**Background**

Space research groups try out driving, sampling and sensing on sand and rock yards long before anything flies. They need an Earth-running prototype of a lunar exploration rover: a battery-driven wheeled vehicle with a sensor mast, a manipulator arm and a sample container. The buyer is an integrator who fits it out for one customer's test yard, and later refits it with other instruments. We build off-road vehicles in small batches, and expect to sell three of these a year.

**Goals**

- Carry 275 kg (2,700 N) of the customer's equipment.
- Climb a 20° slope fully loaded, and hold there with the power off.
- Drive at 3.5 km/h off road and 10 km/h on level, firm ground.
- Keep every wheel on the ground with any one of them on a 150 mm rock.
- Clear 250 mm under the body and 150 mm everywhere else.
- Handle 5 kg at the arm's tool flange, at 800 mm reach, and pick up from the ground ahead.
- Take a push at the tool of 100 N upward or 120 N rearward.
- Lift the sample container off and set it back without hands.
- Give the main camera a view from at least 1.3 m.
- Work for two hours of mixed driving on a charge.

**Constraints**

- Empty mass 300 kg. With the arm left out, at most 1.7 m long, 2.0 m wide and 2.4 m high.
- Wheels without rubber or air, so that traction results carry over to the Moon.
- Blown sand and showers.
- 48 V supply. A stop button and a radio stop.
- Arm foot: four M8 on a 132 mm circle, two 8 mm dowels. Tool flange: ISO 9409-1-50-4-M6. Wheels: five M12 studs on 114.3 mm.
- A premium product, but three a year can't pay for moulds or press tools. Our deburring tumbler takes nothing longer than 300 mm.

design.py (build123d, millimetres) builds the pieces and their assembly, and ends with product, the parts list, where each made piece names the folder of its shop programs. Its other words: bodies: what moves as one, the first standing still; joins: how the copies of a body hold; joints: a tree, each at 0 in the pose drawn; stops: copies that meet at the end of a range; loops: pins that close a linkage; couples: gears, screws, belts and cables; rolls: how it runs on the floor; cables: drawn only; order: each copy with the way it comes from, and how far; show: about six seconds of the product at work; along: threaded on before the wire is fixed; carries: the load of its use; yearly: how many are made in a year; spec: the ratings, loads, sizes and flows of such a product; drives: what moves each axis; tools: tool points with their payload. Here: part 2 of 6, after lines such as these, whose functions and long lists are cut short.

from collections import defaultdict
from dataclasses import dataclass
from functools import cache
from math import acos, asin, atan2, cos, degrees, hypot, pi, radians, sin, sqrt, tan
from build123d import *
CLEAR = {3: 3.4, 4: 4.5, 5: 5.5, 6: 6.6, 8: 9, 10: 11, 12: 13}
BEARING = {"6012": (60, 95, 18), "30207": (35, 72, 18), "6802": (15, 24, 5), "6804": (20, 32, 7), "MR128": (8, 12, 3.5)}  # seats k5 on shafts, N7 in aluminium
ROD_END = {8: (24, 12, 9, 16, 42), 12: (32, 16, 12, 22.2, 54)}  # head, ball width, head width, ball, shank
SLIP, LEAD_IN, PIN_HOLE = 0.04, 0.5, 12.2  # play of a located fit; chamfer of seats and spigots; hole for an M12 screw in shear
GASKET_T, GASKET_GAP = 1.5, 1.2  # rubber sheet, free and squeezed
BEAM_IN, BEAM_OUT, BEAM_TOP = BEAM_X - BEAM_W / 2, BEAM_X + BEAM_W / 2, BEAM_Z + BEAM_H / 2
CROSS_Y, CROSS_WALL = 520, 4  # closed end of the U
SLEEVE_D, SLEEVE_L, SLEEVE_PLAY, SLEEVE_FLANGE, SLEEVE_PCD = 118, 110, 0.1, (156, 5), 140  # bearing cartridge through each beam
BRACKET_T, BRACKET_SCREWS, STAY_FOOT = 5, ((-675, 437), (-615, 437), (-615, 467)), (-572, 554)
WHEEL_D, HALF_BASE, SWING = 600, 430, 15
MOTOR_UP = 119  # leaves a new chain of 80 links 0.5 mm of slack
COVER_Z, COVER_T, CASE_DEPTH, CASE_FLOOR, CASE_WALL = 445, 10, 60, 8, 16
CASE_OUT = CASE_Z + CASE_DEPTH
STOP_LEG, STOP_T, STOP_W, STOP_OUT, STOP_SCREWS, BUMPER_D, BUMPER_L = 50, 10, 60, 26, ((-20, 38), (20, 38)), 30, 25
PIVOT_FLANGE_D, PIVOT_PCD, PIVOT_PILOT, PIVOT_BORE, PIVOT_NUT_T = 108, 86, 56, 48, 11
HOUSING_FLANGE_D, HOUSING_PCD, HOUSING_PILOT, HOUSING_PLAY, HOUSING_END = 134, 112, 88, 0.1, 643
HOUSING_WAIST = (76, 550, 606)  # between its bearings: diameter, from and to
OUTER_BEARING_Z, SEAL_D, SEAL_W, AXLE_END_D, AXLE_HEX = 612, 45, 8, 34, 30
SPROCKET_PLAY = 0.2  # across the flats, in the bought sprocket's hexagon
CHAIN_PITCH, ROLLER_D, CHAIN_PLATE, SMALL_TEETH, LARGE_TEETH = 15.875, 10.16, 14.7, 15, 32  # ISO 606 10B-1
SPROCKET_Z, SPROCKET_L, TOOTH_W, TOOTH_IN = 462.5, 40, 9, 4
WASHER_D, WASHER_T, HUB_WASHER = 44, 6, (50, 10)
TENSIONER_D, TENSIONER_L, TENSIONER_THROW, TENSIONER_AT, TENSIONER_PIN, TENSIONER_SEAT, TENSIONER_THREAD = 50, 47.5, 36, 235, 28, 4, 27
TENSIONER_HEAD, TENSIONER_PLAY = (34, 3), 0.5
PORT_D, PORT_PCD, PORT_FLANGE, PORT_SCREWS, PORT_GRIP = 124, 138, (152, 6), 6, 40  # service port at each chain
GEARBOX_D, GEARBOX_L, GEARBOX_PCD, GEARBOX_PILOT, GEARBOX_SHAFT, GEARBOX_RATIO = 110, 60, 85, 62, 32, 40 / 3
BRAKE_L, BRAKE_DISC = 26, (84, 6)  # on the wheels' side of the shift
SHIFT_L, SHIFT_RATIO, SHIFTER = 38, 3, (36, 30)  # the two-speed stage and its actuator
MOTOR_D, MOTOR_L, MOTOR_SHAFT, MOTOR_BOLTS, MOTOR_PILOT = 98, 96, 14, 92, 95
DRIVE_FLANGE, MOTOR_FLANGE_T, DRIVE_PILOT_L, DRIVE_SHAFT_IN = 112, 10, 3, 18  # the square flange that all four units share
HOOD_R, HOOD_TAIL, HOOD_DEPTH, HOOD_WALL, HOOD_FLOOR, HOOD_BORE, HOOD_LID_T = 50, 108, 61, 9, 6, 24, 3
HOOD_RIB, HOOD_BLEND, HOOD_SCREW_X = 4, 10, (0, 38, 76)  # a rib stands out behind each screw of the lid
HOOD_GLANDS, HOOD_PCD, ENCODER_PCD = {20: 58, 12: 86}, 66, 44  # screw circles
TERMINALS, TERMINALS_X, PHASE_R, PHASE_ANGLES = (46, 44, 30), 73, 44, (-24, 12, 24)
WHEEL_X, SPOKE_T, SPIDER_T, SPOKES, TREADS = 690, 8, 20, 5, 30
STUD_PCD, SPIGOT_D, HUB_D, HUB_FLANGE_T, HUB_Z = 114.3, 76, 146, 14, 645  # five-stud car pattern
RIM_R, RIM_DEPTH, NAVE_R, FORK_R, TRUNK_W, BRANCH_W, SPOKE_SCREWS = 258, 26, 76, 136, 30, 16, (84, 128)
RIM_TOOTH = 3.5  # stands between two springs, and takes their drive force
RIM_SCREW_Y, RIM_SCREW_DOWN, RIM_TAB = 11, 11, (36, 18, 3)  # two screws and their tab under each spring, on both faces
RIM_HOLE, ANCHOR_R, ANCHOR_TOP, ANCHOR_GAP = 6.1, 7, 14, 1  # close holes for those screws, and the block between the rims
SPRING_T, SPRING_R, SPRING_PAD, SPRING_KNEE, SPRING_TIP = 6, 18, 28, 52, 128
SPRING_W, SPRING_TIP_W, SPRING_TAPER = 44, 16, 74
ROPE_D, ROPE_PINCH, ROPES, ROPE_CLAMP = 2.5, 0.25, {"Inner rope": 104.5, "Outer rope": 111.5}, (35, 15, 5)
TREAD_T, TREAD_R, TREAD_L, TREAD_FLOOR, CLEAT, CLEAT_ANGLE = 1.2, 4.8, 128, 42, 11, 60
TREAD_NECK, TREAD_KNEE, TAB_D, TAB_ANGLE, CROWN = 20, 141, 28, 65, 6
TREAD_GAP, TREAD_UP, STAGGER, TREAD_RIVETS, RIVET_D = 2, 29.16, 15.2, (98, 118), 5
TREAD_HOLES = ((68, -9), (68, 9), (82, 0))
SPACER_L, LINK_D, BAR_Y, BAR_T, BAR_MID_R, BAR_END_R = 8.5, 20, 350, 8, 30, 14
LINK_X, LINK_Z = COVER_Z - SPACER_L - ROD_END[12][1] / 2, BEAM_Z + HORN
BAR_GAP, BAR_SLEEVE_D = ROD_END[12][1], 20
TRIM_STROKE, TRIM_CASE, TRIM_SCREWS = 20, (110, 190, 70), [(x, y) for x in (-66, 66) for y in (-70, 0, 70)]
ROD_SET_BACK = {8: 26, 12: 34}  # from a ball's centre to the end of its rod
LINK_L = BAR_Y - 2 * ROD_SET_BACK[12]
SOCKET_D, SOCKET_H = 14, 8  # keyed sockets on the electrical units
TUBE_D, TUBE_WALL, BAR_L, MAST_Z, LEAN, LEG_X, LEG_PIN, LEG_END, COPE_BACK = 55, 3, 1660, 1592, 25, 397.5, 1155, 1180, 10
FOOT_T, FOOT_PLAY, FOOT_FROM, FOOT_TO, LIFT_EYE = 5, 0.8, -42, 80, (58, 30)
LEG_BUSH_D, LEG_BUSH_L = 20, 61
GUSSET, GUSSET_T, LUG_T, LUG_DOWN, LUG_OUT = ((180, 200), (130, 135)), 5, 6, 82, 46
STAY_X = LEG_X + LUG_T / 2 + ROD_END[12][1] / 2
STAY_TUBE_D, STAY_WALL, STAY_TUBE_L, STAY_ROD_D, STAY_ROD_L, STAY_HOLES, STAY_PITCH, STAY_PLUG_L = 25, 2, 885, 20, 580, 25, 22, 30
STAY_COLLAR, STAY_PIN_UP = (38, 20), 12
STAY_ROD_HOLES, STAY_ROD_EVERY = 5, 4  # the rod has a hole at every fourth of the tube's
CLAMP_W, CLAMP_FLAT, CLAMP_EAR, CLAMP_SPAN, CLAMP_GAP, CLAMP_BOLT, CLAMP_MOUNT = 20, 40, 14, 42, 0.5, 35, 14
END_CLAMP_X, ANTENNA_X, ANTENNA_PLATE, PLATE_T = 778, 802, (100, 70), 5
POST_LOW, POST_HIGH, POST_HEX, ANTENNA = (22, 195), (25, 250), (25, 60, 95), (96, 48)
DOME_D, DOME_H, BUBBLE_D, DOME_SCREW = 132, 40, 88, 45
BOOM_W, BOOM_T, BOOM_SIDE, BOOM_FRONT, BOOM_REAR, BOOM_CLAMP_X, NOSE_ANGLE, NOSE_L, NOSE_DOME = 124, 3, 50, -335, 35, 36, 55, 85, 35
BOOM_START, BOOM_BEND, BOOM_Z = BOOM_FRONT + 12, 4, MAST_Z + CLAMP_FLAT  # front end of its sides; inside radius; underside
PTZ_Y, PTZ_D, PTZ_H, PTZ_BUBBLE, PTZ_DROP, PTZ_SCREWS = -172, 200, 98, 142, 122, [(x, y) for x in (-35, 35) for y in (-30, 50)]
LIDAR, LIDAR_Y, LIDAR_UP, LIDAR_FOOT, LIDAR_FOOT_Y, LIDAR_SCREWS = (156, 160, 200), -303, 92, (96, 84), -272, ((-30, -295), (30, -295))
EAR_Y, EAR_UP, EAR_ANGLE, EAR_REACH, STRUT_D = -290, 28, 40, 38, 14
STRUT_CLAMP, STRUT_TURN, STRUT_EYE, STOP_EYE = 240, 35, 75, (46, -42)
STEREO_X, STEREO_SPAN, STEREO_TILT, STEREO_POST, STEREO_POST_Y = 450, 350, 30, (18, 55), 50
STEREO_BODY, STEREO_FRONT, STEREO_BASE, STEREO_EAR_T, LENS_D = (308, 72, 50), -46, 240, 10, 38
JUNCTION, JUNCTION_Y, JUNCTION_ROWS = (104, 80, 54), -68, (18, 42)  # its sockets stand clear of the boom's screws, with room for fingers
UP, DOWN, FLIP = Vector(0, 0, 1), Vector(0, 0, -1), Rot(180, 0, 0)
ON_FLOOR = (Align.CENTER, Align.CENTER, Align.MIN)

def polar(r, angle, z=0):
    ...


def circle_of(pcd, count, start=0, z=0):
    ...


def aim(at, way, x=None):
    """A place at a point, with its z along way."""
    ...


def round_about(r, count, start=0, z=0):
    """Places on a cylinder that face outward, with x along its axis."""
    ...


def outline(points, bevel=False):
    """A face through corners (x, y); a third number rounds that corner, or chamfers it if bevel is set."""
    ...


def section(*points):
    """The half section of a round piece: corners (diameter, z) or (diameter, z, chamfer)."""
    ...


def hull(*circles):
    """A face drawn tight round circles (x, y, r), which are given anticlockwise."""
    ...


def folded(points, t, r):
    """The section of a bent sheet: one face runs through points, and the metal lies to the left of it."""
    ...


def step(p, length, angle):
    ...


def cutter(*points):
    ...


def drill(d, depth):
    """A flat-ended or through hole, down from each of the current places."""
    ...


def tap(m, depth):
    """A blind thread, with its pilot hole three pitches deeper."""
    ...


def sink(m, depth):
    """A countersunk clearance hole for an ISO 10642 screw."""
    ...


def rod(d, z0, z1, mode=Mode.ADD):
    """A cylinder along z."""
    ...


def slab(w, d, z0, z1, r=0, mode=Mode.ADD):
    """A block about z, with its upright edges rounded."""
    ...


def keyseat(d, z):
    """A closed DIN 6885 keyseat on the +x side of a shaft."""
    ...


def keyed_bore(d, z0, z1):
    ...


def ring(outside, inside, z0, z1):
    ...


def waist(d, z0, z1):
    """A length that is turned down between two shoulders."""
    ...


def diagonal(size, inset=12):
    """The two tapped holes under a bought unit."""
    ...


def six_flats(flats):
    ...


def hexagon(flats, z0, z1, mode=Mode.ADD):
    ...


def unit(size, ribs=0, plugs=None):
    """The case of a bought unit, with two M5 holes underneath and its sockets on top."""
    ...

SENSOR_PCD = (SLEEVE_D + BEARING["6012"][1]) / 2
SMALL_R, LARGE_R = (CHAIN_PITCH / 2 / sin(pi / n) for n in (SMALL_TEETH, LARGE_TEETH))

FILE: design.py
@cache
def make_pivot_nut():
    with BuildPart() as p:
        revolve(section((60, 0), (69, 0), (80, 3), (80, PIVOT_NUT_T), (60, PIVOT_NUT_T)), Axis.Z)
        with PolarLocations(40, 4):
            Box(6, 7, 3 * PIVOT_NUT_T, mode=Mode.SUBTRACT)
    return p.part


@cache
def make_sensor_magnet():
    with BuildPart() as p:
        rod(PIVOT_BORE - 0.1, 0, 12)
        rod(PIVOT_BORE + 6, -2, 0)
    return p.part


@cache
def make_rocker_sensor():
    """An absolute angle sensor in a dust cap."""
    with BuildPart() as p:
        revolve(section((86, 0), (SLEEVE_D - 2, 0), (SLEEVE_D - 2, 4), (92, 4), (92, 26, 2), (0, 26), (0, 17), (86, 17)), Axis.Z)
        with Locations(circle_of(SENSOR_PCD, 2, z=4)):
            drill(CLEAR[4], 4)
    return p.part


INNER_BEARING_Z, HOUSING_FLANGE_T = CASE_OUT - CASE_FLOOR, 15
COLLAR_Z = OUTER_BEARING_Z + BEARING["30207"][2]


@cache
def make_axle_housing():
    _, seat, width = BEARING["30207"]
    z0, flange = INNER_BEARING_Z, CASE_OUT + HOUSING_FLANGE_T
    with BuildPart() as p:
        revolve(section((seat, z0, LEAD_IN), (HOUSING_PILOT - HOUSING_PLAY, z0, LEAD_IN), (HOUSING_PILOT - HOUSING_PLAY, CASE_OUT), (HOUSING_FLANGE_D, CASE_OUT, LEAD_IN), (HOUSING_FLANGE_D, flange, 1), (HOUSING_PILOT, flange, 3), (HOUSING_PILOT, HOUSING_END, 1),
                        (seat, HOUSING_END, 1), (seat, OUTER_BEARING_Z), (seat - 8, OUTER_BEARING_Z), (seat - 8, z0 + width), (seat, z0 + width)), Axis.Z)
        waist(*HOUSING_WAIST)
        with Locations(circle_of(HOUSING_PCD, 6, z=flange)):
            drill(8, HOUSING_FLANGE_T)
    return p.part


SPROCKET_KEY_Z, AXLE_ENDS = SPROCKET_Z + SPROCKET_L / 2 + 0.5, (SPROCKET_Z, WHEEL_X - 1)
AXLE_STEP, AXLE_THREADS = SPROCKET_Z + SPROCKET_L + 1.5, ((8, 22), (12, 27))
AXLE_DRIVES = (AXLE_HEX - SPROCKET_PLAY, AXLE_ENDS[0], AXLE_STEP), (AXLE_HEX - SLIP, HUB_Z, AXLE_ENDS[1])  # across flats, from, to
RELIEF_R = 1  # round relief between the bearing's seat and the collar
RELIEF_Z = COLLAR_Z - RELIEF_R


@cache
def make_axle():
    """A hexagon at each end drives sprocket and hub: its flanks bear 75 MPa at a side's rated torque, 110 at the peak."""
    d, (z0, z1) = BEARING["30207"][0], AXLE_ENDS
    with BuildPart() as p:
        revolve(section((0, z0), (AXLE_END_D, z0, 1), (AXLE_END_D, AXLE_STEP), (d, AXLE_STEP + 2), (d, COLLAR_Z), (SEAL_D, COLLAR_Z, 1), (SEAL_D, HUB_Z, 1), (AXLE_END_D, HUB_Z), (AXLE_END_D, z1, 1), (0, z1)), Axis.Z)
        revolve(Plane.XZ * hull((d / 2, RELIEF_Z, RELIEF_R), (d / 2 + 2, RELIEF_Z, RELIEF_R)), Axis.Z, mode=Mode.SUBTRACT)
        for across, low, high in AXLE_DRIVES:
            extrude(Pos(0, 0, low) * (six_flats(SEAL_D) - six_flats(across)), high - low, dir=UP, mode=Mode.SUBTRACT)
        for end, size in zip((Pos(0, 0, z0) * FLIP, Pos(0, 0, z1)), AXLE_THREADS):
            with Locations(end):
                tap(*size)
    return p.part


@cache
def make_axle_spacer():
    """Its length sets the tapered bearings, since the end washer is screwed tight to the axle; it is faced to suit."""
    d, length = BEARING["30207"][0] + 0.2, INNER_BEARING_Z - SPROCKET_Z - SPROCKET_L
    with BuildPart() as p:
        revolve(section((d, 0, LEAD_IN), (WASHER_D, 0, LEAD_IN), (WASHER_D, length, LEAD_IN), (d, length, LEAD_IN)), Axis.Z)
    return p.part


def sunk_washer(d, t, m):
    with BuildPart() as p:
        revolve(section((0, 0), (d, 0, LEAD_IN), (d, t, LEAD_IN), (0, t)), Axis.Z)
        with Locations((0, 0, t)):
            sink(m, t)
    return p.part


@cache
def make_end_washer():
    return sunk_washer(WASHER_D, WASHER_T, 8)


@cache
def make_hub_washer():
    """Its screw clamps the hub to the axle's collar with 35 kN, so that 600 N m of tilt doesn't lift it."""
    return sunk_washer(*HUB_WASHER, 12)


@cache
def make_shaft_seal():
    """Drawn free: its rim and its two lips are squeezed."""
    rim, lip, back = BEARING["30207"][1] + 0.2, SEAL_D - 0.8, SEAL_D + 2
    with BuildPart() as p:
        revolve(section((back, 0), (rim, 0), (rim, SEAL_W), (lip, SEAL_W), (back, SEAL_W - 2), (back, 4), (lip, 2)), Axis.Z)
    return p.part


WHEEL_FACE = WHEEL_X - SPIDER_T / 2 - SPOKE_T
HUB_NOSE, STUDS = 2 * WHEEL_X - WHEEL_FACE, circle_of(STUD_PCD, SPOKES)


@cache
def make_hub():
    d, back, nose = AXLE_HEX - 0.2, WHEEL_FACE - HUB_FLANGE_T, HUB_NOSE
    with BuildPart() as p:
        revolve(section((d, HUB_Z, 3), (SPIGOT_D - 6, HUB_Z, 1), (SPIGOT_D - 6, back, 2), (HUB_D, back, 1), (HUB_D, WHEEL_FACE, 1), (SPIGOT_D, WHEEL_FACE), (SPIGOT_D, nose, 1), (SPIGOT_D - 12, nose, 1), (SPIGOT_D - 12, WHEEL_X), (d, WHEEL_X)), Axis.Z)
        hexagon(AXLE_HEX, HUB_Z, WHEEL_X, Mode.SUBTRACT)
        with Locations([Pos(0, 0, WHEEL_FACE) * at for at in STUDS]):
            drill(12, HUB_FLANGE_T)
    return p.part


def teeth(count, pitch_r):
    """The plate of a roller chain sprocket."""
    with BuildSketch() as s:
        Circle(pitch_r + 5)
        with PolarLocations(pitch_r, count):
            add(hull((0, 0, ROLLER_D / 2 + 0.2), (7, 0, ROLLER_D / 2 + 2.2)), mode=Mode.SUBTRACT)
    return s.sketch


@cache
def make_wheel_sprocket():
    plate = teeth(LARGE_TEETH, LARGE_R)
    with BuildPart() as p:
        extrude(Pos(0, 0, TOOTH_IN) * plate, TOOTH_W)
        rod(60, 0, SPROCKET_L)
        hexagon(AXLE_HEX, 0, SPROCKET_L, Mode.SUBTRACT)
    return p.part


@cache
def make_drive_sprocket():
    plate = teeth(SMALL_TEETH, SMALL_R)
    with BuildPart() as p:
        for z in (TOOTH_IN, SPROCKET_L - TOOTH_IN - TOOTH_W):
            extrude(Pos(0, 0, z) * plate, TOOTH_W)
        rod(2 * SMALL_R - CHAIN_PLATE - 1, 0, SPROCKET_L)
        keyed_bore(GEARBOX_SHAFT, 0, SPROCKET_L)
    return p.part


@cache
def make_chain():
    """80 links, drawn as the band that they sweep; the drive sprocket's axis is the origin."""
    band = lambda out: hull((0, 0, SMALL_R + out), (hypot(HALF_BASE, MOTOR_UP), 0, LARGE_R + out))
    with BuildPart() as p:
        extrude(band(CHAIN_PLATE / 2), 9, both=True)
        extrude(band(-CHAIN_PLATE / 2), 9, both=True, mode=Mode.SUBTRACT)
        extrude(band(5.05), TOOTH_W / 2 + 0.3, both=True, mode=Mode.SUBTRACT)
    return p.part


PORT_SPIGOT = CASE_FLOOR + GASKET_GAP
PORT_T = PORT_SPIGOT + PORT_FLANGE[1]


@cache
def make_tensioner():
    """A roller that turns on its pin, between the port's lid and the pin's head."""
    bore = TENSIONER_PIN + 0.3
    with BuildPart() as p:
        revolve(section((bore, 0, LEAD_IN), (TENSIONER_D, 0, 1), (TENSIONER_D, TENSIONER_L, 1), (bore, TENSIONER_L, LEAD_IN)), Axis.Z)
    return p.part


@cache
def make_tensioner_pin():
    d, length, (head, t) = TENSIONER_PIN - SLIP, TENSIONER_L + TENSIONER_PLAY + TENSIONER_SEAT, TENSIONER_HEAD
    with BuildPart() as p:
        revolve(section((0, -length - t), (head, -length - t, 1), (head, -length), (d, -length), (d, 0, LEAD_IN), (0, 0)), Axis.Z)
        tap(12, TENSIONER_THREAD)
    return p.part


@cache
def make_port_lid():
    """Comes off to oil the chain. A pin spanner turns it in its seat to set the roller, and its screws keep it there in steps of 30 degrees."""
    spigot_d, flange = PORT_D - 0.1, PORT_FLANGE[0]
    with BuildPart() as p:
        revolve(section((0, 0), (spigot_d, 0, 1), (spigot_d, PORT_SPIGOT), (flange, PORT_SPIGOT), (flange, PORT_T, 1), (0, PORT_T)), Axis.Z)
        with Locations(circle_of(PORT_PCD, 2 * PORT_SCREWS, z=PORT_T)):
            drill(CLEAR[6], PORT_FLANGE[1])
        with Locations(circle_of(2 * PORT_GRIP, 2, 90, PORT_T)):
            drill(8, 8)
        with Locations(Pos(TENSIONER_THROW, 0) * FLIP):
            drill(TENSIONER_PIN, TENSIONER_SEAT)
        with Locations((TENSIONER_THROW, 0, PORT_T)):
            sink(12, PORT_T)
    return p.part


@cache
def make_port_gasket():
    return plate(Circle(PORT_FLANGE[0] / 2), GASKET_T, [(0, 0, PORT_D + 0.5), *[(at.position.X, at.position.Y, CLEAR[6]) for at in circle_of(PORT_PCD, PORT_SCREWS)]])


# A drive is four bought units, piloted in each other and drawn together by four screws: gearbox, brake, two-speed stage and motor.
SHIFT_Z = GEARBOX_L + BRAKE_L
MOTOR_Z = SHIFT_Z + SHIFT_L
BRAKE_PORT = aim((0, DRIVE_FLANGE / 2 + SOCKET_H, BRAKE_L / 2), (0, 1, 0))
SHIFTER_PORT = aim((0, DRIVE_FLANGE / 2 + SHIFTER[1] + SOCKET_H, SHIFT_L / 2), (0, 1, 0))
MOTOR_SCREWS = [Pos(x * MOTOR_BOLTS / 2, y * MOTOR_BOLTS / 2) for x in (-1, 1) for y in (-1, 1)]
HOOD_FEET, ENCODER_SCREWS, GEARBOX_END = circle_of(HOOD_PCD, 3), circle_of(ENCODER_PCD, 2, 90), SPROCKET_Z + 1 - CASE_OUT
INPUT_D, INPUT_L, CARRIER_D, DRIVE_THREAD = 26, 19.5, 70, 20  # the turning parts of both gear units


def motor_key(z0, z1, mode=Mode.ADD):
    """A 5 mm key on the motor's shaft, or the way for it."""
    with Locations((MOTOR_SHAFT / 2, 0)):
        slab(4 if mode == Mode.ADD else 4.6, 5, z0, z1, mode=mode)


def drive_case(length, *room):
    """A unit in the middle of the drive, with a pilot below, a seat above and the screws' holes; room is the half section of its inside."""
    slab(DRIVE_FLANGE, DRIVE_FLANGE, 0, length, 8)
    rod(MOTOR_PILOT - SLIP, -DRIVE_PILOT_L, 0)
    rod(MOTOR_PILOT, length - DRIVE_PILOT_L - 0.5, length, Mode.SUBTRACT)
    add(Solid.revolve(section((0, -DRIVE_PILOT_L), *room, (0, length)), 360, Axis.Z), mode=Mode.SUBTRACT)
    with Locations([at * Pos(0, 0, length) for at in MOTOR_SCREWS]):
        drill(CLEAR[8], length)


def input_hub(length):
    """Takes the keyed shaft of the next unit."""
    with BuildPart() as p:
        rod(INPUT_D, length - INPUT_L, length - DRIVE_PILOT_L - 1)
        rod(MOTOR_SHAFT, 0, length, Mode.SUBTRACT)
        motor_key(0, length, Mode.SUBTRACT)
    return p.part


@cache
def make_gearbox():
    top = GEARBOX_L - INPUT_L - 0.4
    with BuildPart() as p:
        rod(GEARBOX_PILOT - SLIP, -CASE_FLOOR, 0)
        rod(GEARBOX_D, 0, GEARBOX_L)
        slab(DRIVE_FLANGE, DRIVE_FLANGE, GEARBOX_L - DRIVE_THREAD - 2, GEARBOX_L, 8)
        revolve(section((0, -CASE_FLOOR), (40.1, -CASE_FLOOR), (40.1, 16), (CARRIER_D + 0.1, 16), (CARRIER_D + 0.1, top), (INPUT_D + 0.1, top), (INPUT_D + 0.1, GEARBOX_L), (0, GEARBOX_L)), Axis.Z, mode=Mode.SUBTRACT)
        rod(MOTOR_PILOT, GEARBOX_L - DRIVE_PILOT_L - 0.5, GEARBOX_L, Mode.SUBTRACT)
        with Locations([at * FLIP for at in circle_of(GEARBOX_PCD, 4, 45)]):
            drill(8, 18)
        with Locations([at * Pos(0, 0, GEARBOX_L) for at in MOTOR_SCREWS]):
            drill(8, DRIVE_THREAD)
    return p.part


@cache
def make_gearbox_output():
    end, shoulder, top = GEARBOX_END, SPROCKET_Z + SPROCKET_L - CASE_OUT, GEARBOX_L - INPUT_L - 0.5
    with BuildPart() as p:
        revolve(section((0, end), (GEARBOX_SHAFT, end, 1), (GEARBOX_SHAFT, shoulder), (40, shoulder), (40, 16.05), (CARRIER_D, 16.05), (CARRIER_D, top), (0, top)), Axis.Z)
        keyseat(GEARBOX_SHAFT, SPROCKET_KEY_Z - CASE_OUT)
        with Locations(Pos(0, 0, end) * FLIP):
            drill(8, 22)
    return p.part


@cache
def make_gearbox_input():
    return input_hub(GEARBOX_L)


@cache
def make_brake():
    (d, t), bore = BRAKE_DISC, INPUT_D + 0.1
    with BuildPart() as p:
        drive_case(BRAKE_L, (bore, -DRIVE_PILOT_L), (bore, 1.9), (d + 0.2, 1.9), (d + 0.2, t + 2.1), (bore, t + 2.1), (bore, BRAKE_L))
        with Locations(BRAKE_PORT):
            rod(SOCKET_D, -SOCKET_H, 0)
    return p.part


@cache
def make_brake_disc():
    d, t = BRAKE_DISC
    with BuildPart() as p:
        rod(d, 2, t + 2)
        rod(INPUT_D - 1, 0, INPUT_L)
        rod(MOTOR_SHAFT, 0, INPUT_L, Mode.SUBTRACT)
        motor_key(0, INPUT_L, Mode.SUBTRACT)
    return p.part


@cache
def make_shift_gearbox():
    bore, top = MOTOR_SHAFT + 0.1, SHIFT_L - INPUT_L - 0.4
    with BuildPart() as p:
        drive_case(SHIFT_L, (bore, -DRIVE_PILOT_L), (bore, 6), (CARRIER_D + 0.1, 6), (CARRIER_D + 0.1, top), (INPUT_D + 0.1, top), (INPUT_D + 0.1, SHIFT_L))
        with Locations(SHIFTER_PORT):
            rod(SOCKET_D, -SOCKET_H, 0)
            rod(SHIFTER[0], -SOCKET_H - SHIFTER[1], -SOCKET_H)
    return p.part


@cache
def make_shift_output():
    """Its keyed shaft runs through the brake's disc into the gearbox."""
    end = -BRAKE_L - DRIVE_SHAFT_IN
    with BuildPart() as p:
        rod(MOTOR_SHAFT, end, 6.05)
        rod(CARRIER_D, 6.05, SHIFT_L - INPUT_L - 0.5)
        motor_key(end + 1, -DRIVE_PILOT_L - 4)
    return p.part


@cache
def make_shift_input():
    return input_hub(SHIFT_L)


MOTOR_ROTOR = (54, 14, MOTOR_L - 14)  # diameter, from and to


@cache
def make_motor():
    (d, low, high), bore = MOTOR_ROTOR, MOTOR_SHAFT + 0.1
    with BuildPart() as p:
        slab(DRIVE_FLANGE, DRIVE_FLANGE, 0, MOTOR_FLANGE_T, 8)
        rod(MOTOR_D, 0, MOTOR_L)
        rod(MOTOR_PILOT - SLIP, -DRIVE_PILOT_L, 0)
        rod(bore, -DRIVE_PILOT_L, MOTOR_L, Mode.SUBTRACT)
        rod(d + 0.1, low - 0.05, high + 0.1, Mode.SUBTRACT)
        with Locations([at * Pos(0, 0, MOTOR_FLANGE_T) for at in MOTOR_SCREWS]):
            drill(CLEAR[8], MOTOR_FLANGE_T)
        with Locations([at * Pos(0, 0, MOTOR_L) for at in HOOD_FEET]):
            drill(5, 14)
    return p.part


@cache
def make_motor_rotor():
    with BuildPart() as p:
        rod(MOTOR_SHAFT, -DRIVE_SHAFT_IN, MOTOR_L + HOOD_FLOOR + 8)
        rod(*MOTOR_ROTOR)
        motor_key(1 - DRIVE_SHAFT_IN, -DRIVE_PILOT_L - 2)
    return p.part


HOOD_SCREW_Y = HOOD_R - HOOD_WALL / 2
HOOD_SCREWS = [(x, s * HOOD_SCREW_Y) for s in (-1, 1) for x in (*HOOD_SCREW_X, HOOD_TAIL - HOOD_WALL / 2)] + [(-HOOD_SCREW_Y, 0)]
HOOD_GLAND_AT = {m: aim((x, -HOOD_R, HOOD_FLOOR + 18), (0, -1, 0)) for m, x in HOOD_GLANDS.items()}
TERMINAL_SCREWS = [Pos(TERMINALS_X + x, y) for x, y in diagonal(TERMINALS)]


def hood_shape(inset, corner):
    r = HOOD_R - inset
    return hull((0, 0, r), *[(HOOD_TAIL - inset - corner, s * (r - corner), corner) for s in (-1, 1)])


def hood_room(inset=0):
    return hood_shape(HOOD_WALL + inset, max(11 - inset, 1))

@cache
def hood_outline():
    """The wall with its ribs; below, the last three run together into a seat for the glands."""
    wall = hood_shape(HOOD_RIB, 1)
    with BuildSketch(mode=Mode.PRIVATE) as s:
        add(wall)
        with Locations(HOOD_SCREWS[:1] + HOOD_SCREWS[4:]):
            Circle(HOOD_WALL / 2)
        add(hull(*[(*HOOD_SCREWS[k], HOOD_WALL / 2) for k in (1, 3)]))
        fillet([v for v in s.vertices() if wall.distance_to(v) < 0.01 and min((Vector(v) - Vector(at)).length for at in HOOD_SCREWS) < HOOD_WALL / 2 + 0.01], HOOD_BLEND)
    return s.face()


@cache
def make_motor_hood():
    """Covers the encoder and the terminals."""
    shape = hood_outline()
    with BuildPart() as p:
        extrude(shape, HOOD_DEPTH, dir=UP)
        extrude(Pos(0, 0, HOOD_FLOOR) * hood_room(), HOOD_DEPTH, dir=UP, mode=Mode.SUBTRACT)
        rod(HOOD_BORE, 0, HOOD_FLOOR, Mode.SUBTRACT)
        with Locations([at * Pos(0, 0, HOOD_FLOOR) for at in HOOD_FEET + TERMINAL_SCREWS + [Pos(polar(PHASE_R, a)) for a in PHASE_ANGLES]]):
            drill(CLEAR[5], HOOD_FLOOR)
        with Locations([at * Pos(0, 0, HOOD_FLOOR) for at in ENCODER_SCREWS]):
            drill(3, HOOD_FLOOR)
        with Locations([(x, y, HOOD_DEPTH) for x, y in HOOD_SCREWS]):
            tap(4, 9)
        for m, at in HOOD_GLAND_AT.items():
            with Locations(at):
                drill(m, HOOD_WALL + 4)
    return p.part


@cache
def make_terminal_block():
    return unit(TERMINALS)


@cache
def make_hood_gasket():
    return plate(hood_outline() - hood_room(), GASKET_T, [(*at, CLEAR[4]) for at in HOOD_SCREWS])


@cache
def make_hood_lid():
    return plate(hood_outline(), HOOD_LID_T, [(*at, CLEAR[4]) for at in HOOD_SCREWS])


@cache
def make_motor_encoder():
    with BuildPart() as p:
        revolve(section((MOTOR_SHAFT + 2, 0), (52, 0), (52, 3), (36, 3), (36, 16), (0, 16), (0, 10), (MOTOR_SHAFT + 2, 10)), Axis.Z)
        with Locations([at * Pos(0, 0, 3) for at in ENCODER_SCREWS]):
            drill(CLEAR[3], 3)
    return p.part


# ======== Wheel
RIM_FLATS = round_about(RIM_R, TREADS, 180 / TREADS)
SPOKE_HOLES = [at for r in SPOKE_SCREWS for at in circle_of(2 * r, SPOKES)]
ANCHORS = [Rot(0, 0, 360 * (k + 0.5) / TREADS) * Pos(RIM_R - RIM_SCREW_DOWN, 0) for k in range(TREADS)]
RIM_HOLES = [at * Pos(0, s * RIM_SCREW_Y) for at in ANCHORS for s in (-1, 1)]


@cache
def make_spoke_plate():
    """A spring that pries on the rims stresses them to 120 MPa under a laden front wheel (1750 N), and to 170 going down 25 degrees (2500 N)."""
    tips = [polar(RIM_R - RIM_DEPTH + 6, s * 90 / SPOKES) for s in (-1, 1)]
    with BuildPart() as p:
        with BuildSketch() as s:
            Circle(RIM_R + RIM_TOOTH)
            with PolarLocations(RIM_R + RIM_TOOTH, TREADS, 180 / TREADS):
                Rectangle(2 * RIM_TOOTH, SPRING_W + 0.2, mode=Mode.SUBTRACT)
            Circle(RIM_R - RIM_DEPTH, mode=Mode.SUBTRACT)
            Circle(NAVE_R)
            with PolarLocations(0, SPOKES):
                add(outline([(0, -TRUNK_W * 0.6), (FORK_R, -TRUNK_W * 0.45), (FORK_R, TRUNK_W * 0.45), (0, TRUNK_W * 0.6)]))
                for side, tip in zip((-1, 1), tips):
                    add(hull((FORK_R - 10, side * 3, BRANCH_W * 0.6), (tip.X, tip.Y, BRANCH_W / 2)))
            fillet([v for v in s.vertices() if hypot(v.X, v.Y) < RIM_R - 1 and not (FORK_R - 12 < hypot(v.X, v.Y) < FORK_R + 4)], 6)
            Circle(SPIGOT_D / 2 + 0.15, mode=Mode.SUBTRACT)
            with Locations(STUDS):
                Circle(CLEAR[12] / 2, mode=Mode.SUBTRACT)
            with Locations(SPOKE_HOLES):
                Circle(CLEAR[6] / 2, mode=Mode.SUBTRACT)
            with PolarLocations(0, SPOKES, 180 / SPOKES):
                SlotArc(Edge.make_three_point_arc(*[polar(STUD_PCD / 2 + 2, a) for a in (-14, 0, 14)]), 9, mode=Mode.SUBTRACT)
        extrude(amount=SPOKE_T / 2, both=True)
        with Locations([at * Pos(0, 0, SPOKE_T / 2) for at in RIM_HOLES]):
            drill(RIM_HOLE, SPOKE_T)
    return p.part


@cache
def make_spring_anchor():
    """Hangs between the rims on four screws, with x outward. The spring's screw draws it up with 16 kN, which shears each of them by 200 MPa, always the same way."""
    top, corner = RIM_SCREW_DOWN - ANCHOR_GAP, 2
    with BuildPart() as p:
        with BuildSketch():
            add(hull((0, -RIM_SCREW_Y, ANCHOR_R), *[(top - corner, s * (ANCHOR_TOP / 2 - corner), corner) for s in (-1, 1)], (0, RIM_SCREW_Y, ANCHOR_R)))
        extrude(amount=SPIDER_T / 2, both=True)
        with Locations([(0, s * RIM_SCREW_Y, SPIDER_T / 2) for s in (-1, 1)]):
            drill(6, SPIDER_T)
        with Locations(aim((top, 0, 0), (1, 0, 0))):
            drill(8, top + ANCHOR_R)
    return p.part


@cache
def make_rim_tab():
    """Spreads the squeeze of two screw heads over the anodised rim."""
    w, h, t = RIM_TAB
    return plate(rectangle(-h / 2, -w / 2, h / 2, w / 2, 3), t, [(0, s * RIM_SCREW_Y, CLEAR[6]) for s in (-1, 1)])


@cache
def make_wheel_spider():
    with BuildPart() as p:
        with BuildSketch() as s:
            Circle(NAVE_R - 2)
            with PolarLocations(0, SPOKES):
                add(hull((0, 0, TRUNK_W / 2), (SPOKE_SCREWS[1], 0, TRUNK_W / 2 - 2)))
            Circle(SPIGOT_D / 2 + 0.5, mode=Mode.SUBTRACT)
            with Locations(STUDS):
                Circle(CLEAR[12] / 2, mode=Mode.SUBTRACT)
            with Locations(SPOKE_HOLES):
                Circle(CLEAR[6] / 2, mode=Mode.SUBTRACT)
        extrude(amount=SPIDER_T / 2, both=True)
    return p.part


# The underside of a tread plate, seen from the middle of its spring.
TREAD_SEAT = Pos(TREAD_GAP, STAGGER, TREAD_UP) * Rot(0, CROWN, 0)


def wing_scrap(slope, flat, riser):
    """What a wing loses along one edge, square to the sheet all the way through its two bends."""
    r, half = SPRING_R + SPRING_T / 2, SPRING_W / 2
    bend = lambda angle, up: (Pos(0, 0, up * r) * Rot(0, -up * angle, 0) * Pos(0, 0, -up * r), radians(angle) * r)
    runs = [*[bend(slope / 2, 1)] * 2, (Pos(riser, 0), riser), *[bend((slope + CROWN) / 2, -1)] * 2]
    rest = SPRING_TAPER - sum(length for _, length in runs)
    at, along, sections = Pos(flat, 0, SPRING_T / 2), 0, []
    for move, length in ((Location(), 0), *runs, (Pos(rest, 0), rest), (Pos(SPRING_TIP, 0), 0)):
        at, along = at * move, along + length
        sections.append((at * (Plane.YZ * rectangle(-SPRING_W, -SPRING_T, (SPRING_W - SPRING_TIP_W) * along / SPRING_TAPER - half, SPRING_T, 0))).outer_wire())
    return Solid.make_loft(sections, ruled=True)


@cache
def make_tread_spring():
    """Lies in a notch of both rims, and carries one plate of each row. Each wing narrows on one edge as its moment falls; the screw stands where there is none.

    It is tempered to 47 HRC and yields at 1350 MPa. With a stone under one plate a laden front wheel (1750 N) stresses it to 680 MPa, and to 960 going down
    25 degrees (2500 N); it gives 2.9 mm a kN.
    """
    under = lambda x: (x, TREAD_UP - (x - TREAD_GAP) * tan(radians(CROWN)) - SPRING_T / cos(radians(CROWN)))
    wing = [(SPRING_PAD, 0), under(SPRING_KNEE), under(SPRING_TIP)]
    riser = Vector(wing[1]) - Vector(wing[0])
    slope = degrees(atan2(riser.Y, riser.X))
    foot, knee = (SPRING_R + SPRING_T) * tan(radians(slope / 2)), SPRING_R * tan(radians((slope + CROWN) / 2))
    scrap = wing_scrap(slope, SPRING_PAD - foot, riser.length - foot - knee)
    with BuildPart() as p:
        extrude(Plane.XZ * folded([(-x, z) for x, z in wing[::-1]] + wing, SPRING_T, SPRING_R), SPRING_W / 2, both=True)
        with PolarLocations(0, 2):
            add(scrap, mode=Mode.SUBTRACT)
        with Locations((0, 0, SPRING_T)):
            drill(CLEAR[8], SPRING_T)
        with Locations([Rot(0, 0, a) * TREAD_SEAT * Pos(x, 0) for a in (0, 180) for x in TREAD_RIVETS]):
            drill(RIVET_D + 0.1, SPRING_T)
    return p.part


@cache
def make_tread_plate():
    """A shallow channel whose edges are the cleats; a round tab guards the outer end."""
    corner, knee = (TREAD_FLOOR / 2, 0), (TREAD_KNEE, 0)
    cleat, flat = step(corner, CLEAT, CLEAT_ANGLE), TREAD_FLOOR / 2 - (TREAD_R + TREAD_T) * tan(radians(CLEAT_ANGLE / 2))
    tab = Pos(TREAD_KNEE, 0, 0) * Rot(0, TAB_ANGLE, 0)
    with BuildPart() as p:
        extrude(Plane.YZ * folded([(-cleat[0], cleat[1]), (-corner[0], 0), corner, cleat], TREAD_T, TREAD_R), TREAD_L, dir=(1, 0, 0))
        extrude(outline([(TREAD_L, -flat + 2), (TREAD_KNEE - 5, -TREAD_NECK / 2), (TREAD_KNEE - 5, TREAD_NECK / 2), (TREAD_L, flat - 2)]), TREAD_T)
        extrude(Plane.XZ * folded([(TREAD_KNEE - 5, 0), knee, step(knee, 5, -TAB_ANGLE)], TREAD_T, TREAD_R), TREAD_NECK / 2, both=True)
        extrude(tab * outline([(5, -TREAD_NECK / 2), (9, -TAB_D / 2, 4), (22, -TAB_D / 2, 10), (22, TAB_D / 2, 10), (9, TAB_D / 2, 4), (5, TREAD_NECK / 2)]), TREAD_T)
        with Locations([(x, y, TREAD_T) for x, y in TREAD_HOLES]):
            drill(6.5, TREAD_T)
        with Locations([(x, 0, TREAD_T) for x in TREAD_RIVETS]):
            drill(RIVET_D + 0.1, TREAD_T)
    return p.part


@cache
def make_rope_clamp():
    """Hangs under a spring's tip on the plate's two rivets, and pinches both ropes; the origin is a spring's thickness below that of the plate."""
    (length, w, h), middle = ROPE_CLAMP, sum(TREAD_RIVETS) / 2
    with BuildPart() as p:
        with Locations((middle, 0)):
            slab(length, w, -h, 0)
        with Locations([(x, 0) for x in ROPES.values()]):
            slab(ROPE_D + 0.5, w, ROPE_PINCH - ROPE_D, 0, mode=Mode.SUBTRACT)
        with Locations([(x, 0) for x in TREAD_RIVETS]):
            drill(RIVET_D + 0.1, h)
    return p.part


@cache
def make_rope(name):
    """Runs taut from clamp to clamp round one row of plates, and keeps them in line. Drawn free: each clamp pinches it."""
    reach = ROPE_CLAMP[1] / 2 + 2
    corners = [(flat * TREAD_SEAT * Pos(ROPES[name], y, -SPRING_T - ROPE_D / 2)).position for flat in RIM_FLATS for y in (reach, -reach)]
    path = (Pos(0, 0, corners[0].Z) * outline([(at.X, at.Y, 20) for at in corners])).outer_wire()
    with BuildPart() as p:
        with BuildSketch(Plane(path @ 0, z_dir=path % 0)):
            Circle(ROPE_D / 2)
        sweep(path=path)
    return p.part


RIVET_GRIP = round(TREAD_T + SPRING_T + ROPE_CLAMP[2], 1)


@cache
def make_tread_rivet():
    head, high = 1.75 * RIVET_D, 0.6 * RIVET_D
    dome = [(head, 0), (0.75 * head, 0.65 * high), (0, high)]
    with BuildPart() as p:
        revolve(section(*[(d, -RIVET_GRIP - z) for d, z in dome[::-1]], (RIVET_D, -RIVET_GRIP), (RIVET_D, 0), *dome), Axis.Z)
    return p.part


# ======== Differential linkage
def tapped_rod(d, length, m, depth):
    """A round bar with a thread in each end."""
    with BuildPart() as p:
        rod(d, 0, length)
        with Locations(FLIP, Pos(0, 0, length)):
            tap(m, depth)
    return p.part


@cache
def make_link_rod():
    return tapped_rod(LINK_D, LINK_L, 12, 28)


@cache
def make_rod_spacer():
    with BuildPart() as p:
        revolve(section((12.5, 0), (20, 0, LEAD_IN), (20, SPACER_L - 3), (16, SPACER_L), (12.5, SPACER_L)), Axis.Z)
    return p.part


@cache
def make_differential_bar():
    """Two of these hold the links' balls and the actuator's eye between them."""
    with BuildPart() as p:
        with BuildSketch():
            for s in (-1, 1):
                add(hull((0, 0, BAR_MID_R), (s * LINK_X, 0, BAR_END_R)))
            with GridLocations(LINK_X, 0, 3, 1):
                Circle(PIN_HOLE / 2, mode=Mode.SUBTRACT)
        extrude(amount=BAR_T)
    return p.part


@cache
def make_bar_sleeve():
    d = BAR_SLEEVE_D - 0.1
    with BuildPart() as p:
        revolve(section((PIN_HOLE, 0), (d, 0, LEAD_IN), (d, BAR_GAP, LEAD_IN), (PIN_HOLE, BAR_GAP)), Axis.Z)
    return p.part


TRIM_UP, TRIM_RODS = LINK_Z - BEAM_TOP, ((-38, 16), (0, 25), (38, 16))


@cache
def make_trim_actuator():
    w, d, h = TRIM_CASE
    with BuildPart() as p:
        slab(w, d, 0, h, 4)
        slab(w + 44, d - 20, 0, 8, 4)
        for x, size in TRIM_RODS:
            with Locations(aim((x, -d / 2, TRIM_UP), (0, -1, 0))):
                drill(size + 0.1, 120 + TRIM_STROKE)
        with Locations([(x, y, 8) for x, y in TRIM_SCREWS]):
            drill(CLEAR[6], 8)
    return p.part


@cache
def make_trim_slide():
    """The actuator's rod, its two guides and its bushed eye."""
    w, d, _ = TRIM_CASE
    pin, yoke, half = BAR_Y - CROSS_Y, -d / 2 - TRIM_STROKE - 2, BAR_GAP / 2 - 0.2
    with BuildPart() as p:
        with Locations((0, yoke - 6)):
            slab(w - 6, 12, TRIM_UP - 16, TRIM_UP + 16)
        with Locations((0, (pin - 22 + yoke) / 2)):
            slab(44, yoke - pin + 22, TRIM_UP - half, TRIM_UP + half, 10)
        for x, size in TRIM_RODS:
            with Locations(aim((x, yoke, TRIM_UP), (0, 1, 0))):
                rod(size, 0, 120 + TRIM_STROKE)
        with Locations((0, pin, TRIM_UP + half)):
            drill(BAR_SLEEVE_D, BAR_GAP)
    return p.part


@cache
def make_stop_bracket():
    """Its upright leg lies on the rocker's cover, which is y = 0; the other reaches under the beam."""
    with BuildPart() as p:
        extrude(Plane.YZ * outline([(0, 0), (STOP_LEG, 0), (STOP_LEG, STOP_T), (STOP_T, STOP_T), (STOP_T, STOP_LEG), (0, STOP_LEG)]), STOP_W / 2, both=True)
        with Locations([aim((x, 0, z), (0, -1, 0)) for x, z in STOP_SCREWS]):
            drill(CLEAR[8], STOP_T)
        with Locations(Pos(0, STOP_OUT) * FLIP):
            sink(8, STOP_T)
    return p.part


@cache
def make_bumper():
    with BuildPart() as p:
        rod(BUMPER_D, 0, BUMPER_L)
        with Locations(FLIP):
            drill(8, 12)
    return p.part


# ======== Mast
MAST = Pos(0, 0, MAST_Z) * Rot(LEAN, 0, 0)
LEG_FOOT = (MAST * Pos(0, 0, -LEG_PIN)).position
FOOT_UP = LEG_FOOT.Z - BEAM_TOP
FOOT_IN = (LEG_BUSH_L + FOOT_PLAY) / 2


@cache
def make_mast_foot():
    with BuildPart() as p:
        with Locations((0, (FOOT_FROM + FOOT_TO) / 2)):
            slab(2 * (FOOT_IN + FOOT_T), FOOT_TO - FOOT_FROM, 0, FOOT_T, 2)
    return p.part


@cache
def make_mast_cheek():
    """Two of these make a clevis for the leg, with a lifting eye behind it."""
    eye = (LIFT_EYE[0], FOOT_UP + LIFT_EYE[1])
    corners = [(FOOT_FROM, FOOT_T), (FOOT_TO, FOOT_T), (FOOT_TO, eye[1] + 24, 22), (eye[0] - 24, eye[1] + 24, 22), (10, FOOT_UP + 22, 10), (FOOT_FROM, FOOT_UP + 22, 22)]
    return plate(outline(corners), FOOT_T, [(0, FOOT_UP, CLEAR[12]), (*eye, 24)])


@cache
def make_crossbar():
    return ring(TUBE_D, TUBE_D - 2 * TUBE_WALL, -BAR_L / 2, BAR_L / 2)


@cache
def make_tube_plug():
    with BuildPart() as p:
        revolve(section((TUBE_D - 12, -14), (TUBE_D - 2 * TUBE_WALL, -14, 1), (TUBE_D - 2 * TUBE_WALL, 0), (TUBE_D, 0), (TUBE_D, 4, 1.5), (0, 4), (0, 1), (TUBE_D - 12, 1)), Axis.Z)
    return p.part


@cache
def make_mast_leg():
    """Coped to the crossbar, whose axis is x."""
    with BuildPart() as p:
        rod(TUBE_D, -LEG_END, -COPE_BACK)
        rod(TUBE_D - 2 * TUBE_WALL, -LEG_END, 0, Mode.SUBTRACT)
        with Locations(aim((TUBE_D, 0, 0), (1, 0, 0))):
            drill(TUBE_D, 2 * TUBE_D)
        with Locations(aim((TUBE_D, 0, -LEG_PIN), (1, 0, 0))):
            drill(LEG_BUSH_D + 0.25, 2 * TUBE_D)
    return p.part


@cache
def make_leg_bush():
    """Takes the foot screw's squeeze through the hollow leg."""
    return ring(LEG_BUSH_D, CLEAR[12], -LEG_BUSH_L / 2, LEG_BUSH_L / 2)


@cache
def make_gusset():
    """A lattice brace; the origin is the corner between leg and crossbar."""
    (w, h), (w2, h2) = GUSSET
    upper, lower = lambda f: Vector(-w2, 0) * (1 - f) + Vector(0, -h2) * f, lambda f: Vector(-w, 0) * (1 - f) + Vector(0, -h) * f
    across = lambda f, g: tuple(upper(f) * (1 - g) + lower(f) * g)[:2]
    with BuildPart() as p:
        with BuildSketch():
            add(outline([(-w, 0), (0, -h), (0, -h2), (-w2, 0)]))
            for k in range(5):
                f, base = 0.06 + 0.15 * k, 0.8 if k % 2 == 0 else 0.2
                add(outline([(*across(f + 0.02, base), 2), (*across(f + 0.26, base), 2), (*across(f + 0.14, 1 - base), 2)]), mode=Mode.SUBTRACT)
        extrude(amount=GUSSET_T / 2, both=True)
    return p.part


@cache
def make_stay_lug():
    with BuildPart() as p:
        with BuildSketch():
            add(outline([(TUBE_D / 2, -27), (LUG_OUT + 15, -12, 12), (LUG_OUT + 15, 12, 12), (TUBE_D / 2, 27)]))
            with Locations((LUG_OUT, 0)):
                Circle(CLEAR[12] / 2, mode=Mode.SUBTRACT)
        extrude(amount=LUG_T / 2, both=True)
    return p.part


STAY_PINS = [STAY_TUBE_L - STAY_PIN_UP - k * STAY_PITCH for k in range(STAY_HOLES)]
STAY_TOP = (MAST * Pos(STAY_X, -LUG_OUT, -LUG_DOWN)).position
STAY_SPAN = round((Vector(STAY_X, *STAY_FOOT) - STAY_TOP).length, 2)
STAY_TUBE_AT, STAY_ROD_AT = ROD_SET_BACK[12] + 4, round(STAY_SPAN - ROD_SET_BACK[12]) - STAY_ROD_L


def cross_hole(d, z, reach):
    with Locations(aim((reach, 0, z), (1, 0, 0))):
        drill(d, 2 * reach)


@cache
def make_stay_tube():
    with BuildPart() as p:
        rod(STAY_TUBE_D, 0, STAY_TUBE_L)
        rod(STAY_TUBE_D - 2 * STAY_WALL, 0, STAY_TUBE_L, Mode.SUBTRACT)
        for z in STAY_PINS:
            cross_hole(CLEAR[5], z, STAY_TUBE_D)
    return p.part


@cache
def make_stay_plug():
    d = STAY_TUBE_D - 2 * STAY_WALL - 0.2
    with BuildPart() as p:
        revolve(section((12, -4), (STAY_TUBE_D, -4, LEAD_IN), (STAY_TUBE_D, 0), (d, 0), (d, STAY_PLUG_L - 4, 1), (12, STAY_PLUG_L - 4)), Axis.Z)
    return p.part


@cache
def make_stay_rod():
    with BuildPart() as p:
        rod(STAY_ROD_D, 0, STAY_ROD_L)
        for z in STAY_PINS[::STAY_ROD_EVERY][:STAY_ROD_HOLES]:
            cross_hole(CLEAR[5], STAY_TUBE_AT + z - STAY_ROD_AT, STAY_ROD_D)
        with Locations((0, 0, STAY_ROD_L)):
            tap(12, 28)
    return p.part


@cache
def make_stay_collar():
    """Welded to the tube's mouth, which is z = 0; it guides the rod."""
    d, length = STAY_COLLAR
    with BuildPart() as p:
        revolve(section((STAY_TUBE_D + 0.2, -length, LEAD_IN), (d, -length, 1), (d, 4, 1), (STAY_ROD_D + 0.2, 4, LEAD_IN), (STAY_ROD_D + 0.2, 0), (STAY_TUBE_D + 0.2, 0)), Axis.Z)
        cross_hole(CLEAR[5], -STAY_PIN_UP, d)
    return p.part


MOUNT_HOLES = ((-CLAMP_MOUNT, 0), (CLAMP_MOUNT, 0))


@cache
def make_clamp_half():
    """Two of these grip a tube that runs along y; each has a flat with two M5 holes."""
    half = [(CLAMP_SPAN, CLAMP_GAP), (CLAMP_SPAN, CLAMP_EAR, 2), (29, CLAMP_EAR), (29, CLAMP_FLAT - 10, 6), (21, CLAMP_FLAT, 2)]
    with BuildPart() as p:
        with BuildSketch(Plane.XZ):
            add(outline(half + [(-x, *rest) for x, *rest in half[::-1]]))
            Circle(TUBE_D / 2, mode=Mode.SUBTRACT)
        extrude(amount=CLAMP_W / 2, both=True)
        with Locations((CLAMP_BOLT, 0, CLAMP_EAR)):
            drill(CLEAR[6], CLAMP_EAR)
        with Locations((-CLAMP_BOLT, 0, CLAMP_EAR)):
            drill(6, CLAMP_EAR)
        with Locations([(x, y, CLAMP_FLAT) for x, y in MOUNT_HOLES]):
            tap(5, 9.5)
    return p.part


def plate(face, t, holes):
    """A flat piece with round holes (x, y, diameter)."""
    with BuildPart() as p:
        with BuildSketch():
            add(face)
            for x, y, d in holes:
                with Locations((x, y)):
                    Circle(d / 2, mode=Mode.SUBTRACT)
        extrude(amount=t)
    return p.part


def rectangle(x0, y0, x1, y1, r):
    return outline([(x0, y0, r), (x1, y0, r), (x1, y1, r), (x0, y1, r)])


END_MOUNT = [(END_CLAMP_X - ANTENNA_X, y) for y in (-CLAMP_MOUNT, CLAMP_MOUNT)]
DOME_SCREWS = ((0, -DOME_SCREW), (0, DOME_SCREW))


@cache
def make_antenna_plate():
    w, d = ANTENNA_PLATE
    return plate(rectangle(-w / 2, -d / 2, w / 2, d / 2, 6), PLATE_T, [(0, 0, CLEAR[8]), *[(*at, CLEAR[5]) for at in END_MOUNT]])


@cache
def make_dome_plate():
    with BuildPart() as p:
        rod(DOME_D + 4, 0, PLATE_T)
        with Locations([(x, y, PLATE_T) for x, y in DOME_SCREWS]):
            drill(CLEAR[5], PLATE_T)
        with Locations([(x, y, PLATE_T) for x, y in END_MOUNT]):
            sink(5, PLATE_T)
    return p.part


@cache
def make_lower_post():
    post = tapped_rod(*POST_LOW, 8, 18)
    with BuildPart() as p:
        add(post)
        hexagon(*POST_HEX)
    return p.part


@cache
def make_upper_post():
    return tapped_rod(*POST_HIGH, 8, 18)


ANTENNA_THREAD = 15.875  # 5/8-11 UNC


@cache
def make_antenna_stud():
    with BuildPart() as p:
        rod(8, -14, 0)
        rod(ANTENNA_THREAD, 0, 14)
    return p.part


@cache
def make_antenna_base():
    with BuildPart() as p:
        revolve(section((ANTENNA_THREAD, 0), (30, 0), (34, 8), (ANTENNA[0] - 6, 12), (ANTENNA[0], 20), (0, 20), (0, 16), (ANTENNA_THREAD, 16)), Axis.Z)
    return p.part


@cache
def make_antenna_radome():
    with BuildPart() as p:
        revolve(Plane.XZ * outline([(0, 20), (ANTENNA[0] / 2, 20), (ANTENNA[0] / 2 - 2, ANTENNA[1] - 4, 16), (12, ANTENNA[1], 60), (0, ANTENNA[1])]), Axis.Z)
    return p.part


@cache
def make_dome_camera():
    with BuildPart() as p:
        revolve(Plane.XZ * outline([(0, 0), (DOME_D / 2, 0), (DOME_D / 2, 17), (DOME_D / 2 - 3, 17), (DOME_D / 2 - 3, 20), (DOME_D / 2 - 1, 20), (DOME_D / 2 - 4, DOME_H - 7, 10), (BUBBLE_D / 2 + 4, DOME_H), (0, DOME_H)]), Axis.Z)
        with Locations([Pos(at) * FLIP for at in DOME_SCREWS]):
            drill(5, 12)
        with Locations(circle_of(DOME_D - 22, 3, 30, DOME_H)):
            drill(7, 8)  # the cover's captive screws
        with Locations(round_about(DOME_D / 2, 2, 90, 5)):
            slab(10, 12, -3, 1, mode=Mode.SUBTRACT)  # cable knock-outs
    return p.part


@cache
def make_dome_bubble():
    with BuildPart() as p:
        with Locations((0, 0, DOME_H)):
            Sphere(BUBBLE_D / 2, arc_size1=0, align=ON_FLOOR)
    return p.part


NOSE = aim((0, *step((BOOM_FRONT, 0), NOSE_DOME, 180 - NOSE_ANGLE)), (0, -sin(radians(NOSE_ANGLE)), -cos(radians(NOSE_ANGLE))), (1, 0, 0)) * Rot(0, 0, 90)
BOOM_MOUNT = [(x, y) for x in (-BOOM_CLAMP_X, BOOM_CLAMP_X) for y in (-CLAMP_MOUNT, CLAMP_MOUNT)]


@cache
def make_boom():
    """A lattice channel, with a nose for the front camera."""
    half, start, bend, bay = BOOM_W / 2, BOOM_START, BOOM_BEND, 36
    with BuildPart() as p:
        extrude(Plane.XZ.offset(-start) * folded([(-half, BOOM_SIDE), (-half, 0), (half, 0), (half, BOOM_SIDE)], BOOM_T, bend), BOOM_REAR - start, dir=(0, 1, 0))
        for k in range(7):
            y, (base, tip) = EAR_Y + 14 + k * bay, (16, 43) if k % 2 == 0 else (43, 16)
            extrude(Plane.YZ * outline([(y + 6, base, 3), (y + 2 * bay - 6, base, 3), (y + bay, tip, 3)]), half, both=True, mode=Mode.SUBTRACT)
        extrude(Plane.YZ * folded([step((BOOM_FRONT, 0), NOSE_L, 180 - NOSE_ANGLE), (BOOM_FRONT, 0), (start, 0)], BOOM_T, bend), half - bend - BOOM_T - 1, both=True)
        with Locations([(x, y, BOOM_T) for x, y in BOOM_MOUNT + [(x, PTZ_Y + y) for x, y in PTZ_SCREWS]]):
            drill(CLEAR[5], BOOM_T)
        with Locations([(x, y, BOOM_T) for x, y in LIDAR_SCREWS]):
            drill(CLEAR[6], BOOM_T)
        with Locations([(x, JUNCTION_Y + y, BOOM_T) for x, y in diagonal(JUNCTION)]):
            drill(CLEAR[5], BOOM_T)
        with Locations((0, PTZ_Y + 10, BOOM_T)):
            drill(24, BOOM_T)  # way of the science camera's cable
        with Locations([NOSE * Pos(at) for at in DOME_SCREWS]):
            drill(CLEAR[5], BOOM_T)
    return p.part


# Eight sockets face the rear, three the front.
JUNCTION_PORTS = [aim((x, JUNCTION[1] / 2 + SOCKET_H, z), (0, 1, 0)) for z in JUNCTION_ROWS for x in (-39, -13, 13, 39)] + [aim((x, -JUNCTION[1] / 2 - SOCKET_H, JUNCTION_ROWS[0]), (0, -1, 0)) for x in (-26, 0, 26)]


@cache
def make_junction_box():
    case = unit(JUNCTION)
    with BuildPart() as p:
        add(case)
        with Locations(JUNCTION_PORTS):
            rod(SOCKET_D, -SOCKET_H - 1, 0)
    return p.part


EAR_T, STOP_PLATE_T = 4, 3
EAR_EYE = Rot(0, -EAR_ANGLE, 0) * Pos(EAR_REACH, 0, EAR_T)


@cache
def make_strut_ear():
    with BuildPart() as p:
        extrude(Plane.XZ * folded([(-28, 0), (0, 0), step((0, 0), EAR_REACH + 13, EAR_ANGLE)], EAR_T, 5), 13, both=True)
        with Locations(EAR_EYE):
            drill(CLEAR[8], EAR_T)
    return p.part


@cache
def make_strut_plate():
    return plate(hull((-STRUT_EYE, 0, 12), (CLAMP_MOUNT, 0, 10)), PLATE_T, [(-STRUT_EYE, 0, CLEAR[8]), *[(*at, CLEAR[5]) for at in MOUNT_HOLES]])


@cache
def make_stop_plate():
    return plate(hull((-CLAMP_MOUNT, 0, 9), (*STOP_EYE, 20), (CLAMP_MOUNT + 4, 0, 9)), STOP_PLATE_T, [(*STOP_EYE, 22.4), *[(*at, CLEAR[5]) for at in MOUNT_HOLES]])


def on_leg(s, down, turn=0):
    """A place on a leg's axis: y up the leg, z forward."""
    return MAST * Pos(s * LEG_X, 0, -down) * Rot(0, 0, turn) * Rot(90, 0, 0)


def strut_ear_at(s):
    return aim((s * BOOM_W / 2, EAR_Y, BOOM_Z + EAR_UP), (s, 0, 0), (0, 1, 0))


def strut_clamp_at(s):
    return on_leg(s, STRUT_CLAMP, s * STRUT_TURN) * Rot(0, 0, 90 - 90 * s)


def strut_balls(s):
    half = ROD_END[8][1] / 2
    return strut_ear_at(s) * EAR_EYE * Pos(0, 0, half), strut_clamp_at(s) * Pos(-STRUT_EYE, 0, CLAMP_FLAT + PLATE_T + half)


STRUT_L = round((strut_balls(1)[0].position - strut_balls(1)[1].position).length - 2 * ROD_SET_BACK[8])


@cache
def make_strut():
    return tapped_rod(STRUT_D, STRUT_L, 8, 22)


@cache
def make_lidar():
    """Scanner on its pedestal; the origin lies on the boom's floor, over the crossbar."""
    w, d, h = LIDAR
    with BuildPart() as p:
        with Locations((0, LIDAR_Y)):
            slab(w, d, LIDAR_UP, LIDAR_UP + h, 4)
        with Locations((0, LIDAR_Y - d / 2 + 10, LIDAR_UP + h / 2)):
            Box(w + 2, 1.2, h + 2, mode=Mode.SUBTRACT)
            Box(w - 2, 1.2, h - 2)
        with Locations(aim((w / 2, LIDAR_Y + 52, LIDAR_UP + 84), (1, 0, 0))):
            rod(18, 0, 4)
        with Locations([aim((x * (w / 2 - 10), LIDAR_Y - d / 2, LIDAR_UP + h * z), (0, -1, 0)) for x in (-1, 1) for z in (0.08, 0.5, 0.92)]):
            rod(6, 0, 1.5)
    return p.part


@cache
def make_lidar_pedestal():
    with BuildPart() as p:
        with Locations((0, LIDAR_FOOT_Y)):
            slab(*LIDAR_FOOT, 0, LIDAR_UP - 14, 4)
            rod(70, 0, LIDAR_UP)
        with Locations([Pos(at) * FLIP for at in LIDAR_SCREWS]):
            drill(6, 14)
    return p.part


@cache
def make_lidar_head():
    with BuildPart() as p:
        with Locations(aim((38, LIDAR_Y + LIDAR[1] / 2, LIDAR_UP + 62), (0, 1, 0))):
            rod(66, 0, 24)
            add(cutter((84, 0), (84, -34, 6), (0, -34)).moved(Pos(0, 0, 24) * FLIP))
    return p.part


@cache
def make_lidar_aerial():
    with BuildPart() as p:
        with Locations((LIDAR[0] / 2 - 8, LIDAR_Y + LIDAR[1] / 2 - 8, LIDAR_UP + LIDAR[2])):
            Cone(4, 2.5, 55, align=ON_FLOOR)
    return p.part


@cache
def make_science_camera():
    """Housing of the pan-tilt-zoom dome; z points away from its ceiling."""
    with BuildPart() as p:
        revolve(Plane.XZ * outline([(0, 0), (PTZ_D / 2 - 22, 0), (PTZ_D / 2, 26, 12), (PTZ_D / 2 - 2, PTZ_H, 5), (PTZ_BUBBLE / 2 + 12, PTZ_H), (PTZ_BUBBLE / 2 + 10, PTZ_H - 6), (PTZ_BUBBLE / 2 - 2, PTZ_H - 6), (PTZ_BUBBLE / 2 - 2, 60), (20.05, 60), (20.05, 30), (0, 30)]), Axis.Z)
        with Locations(round_about(PTZ_D / 2, 2, 75, PTZ_H / 2 + 16)):
            slab(PTZ_H - 26, 2, -3.5, 1, mode=Mode.SUBTRACT)  # seams of the sunshield
        add(ring(PTZ_D - 18, PTZ_D - 26, PTZ_H - 8, PTZ_H), mode=Mode.SUBTRACT)
        with Locations([Pos(x, -y) * FLIP for x, y in PTZ_SCREWS]):
            drill(5, 12)
    return p.part


@cache
def make_science_bubble():
    r = PTZ_BUBBLE / 2
    with BuildPart() as p:
        revolve(Plane.XZ * outline([(r, PTZ_H - 6), (r, PTZ_DROP + r, r - 0.01), (0, PTZ_DROP + r), (0, PTZ_DROP + r - 2), (r - 2, PTZ_DROP + r - 2, r - 2.01), (r - 2, PTZ_H - 6)]), Axis.Z)
    return p.part


@cache
def make_science_yoke():
    with BuildPart() as p:
        rod(40, 30.05, 61)
        rod(PTZ_BUBBLE - 10, 61, PTZ_DROP + 16)
        with Locations((0, 0, PTZ_DROP)):
            Sphere(PTZ_BUBBLE / 2 - 9.9, mode=Mode.SUBTRACT)
    return p.part


@cache
def make_science_head():
    with BuildPart() as p:
        with Locations((0, 0, PTZ_DROP)):
            Sphere(PTZ_BUBBLE / 2 - 10)
        with Locations(Pos(0, 0, PTZ_DROP) * Rot(-60, 0, 0) * Pos(0, 0, PTZ_BUBBLE / 2)):
            drill(40, 20)
    return p.part

STEREO_POSTS = [(x * STEREO_SPAN / 2, y * STEREO_POST_Y) for x in (-1, 1) for y in (-1, 1)]
LENSES = [aim((x * STEREO_BASE / 2, STEREO_FRONT, STEREO_BODY[2] / 2), (0, -1, 0), (1, 0, 0)) for x in (-1, 1)]
LENS_SCREWS = [Pos(s * 17, s * 17) for s in (-1, 1)]
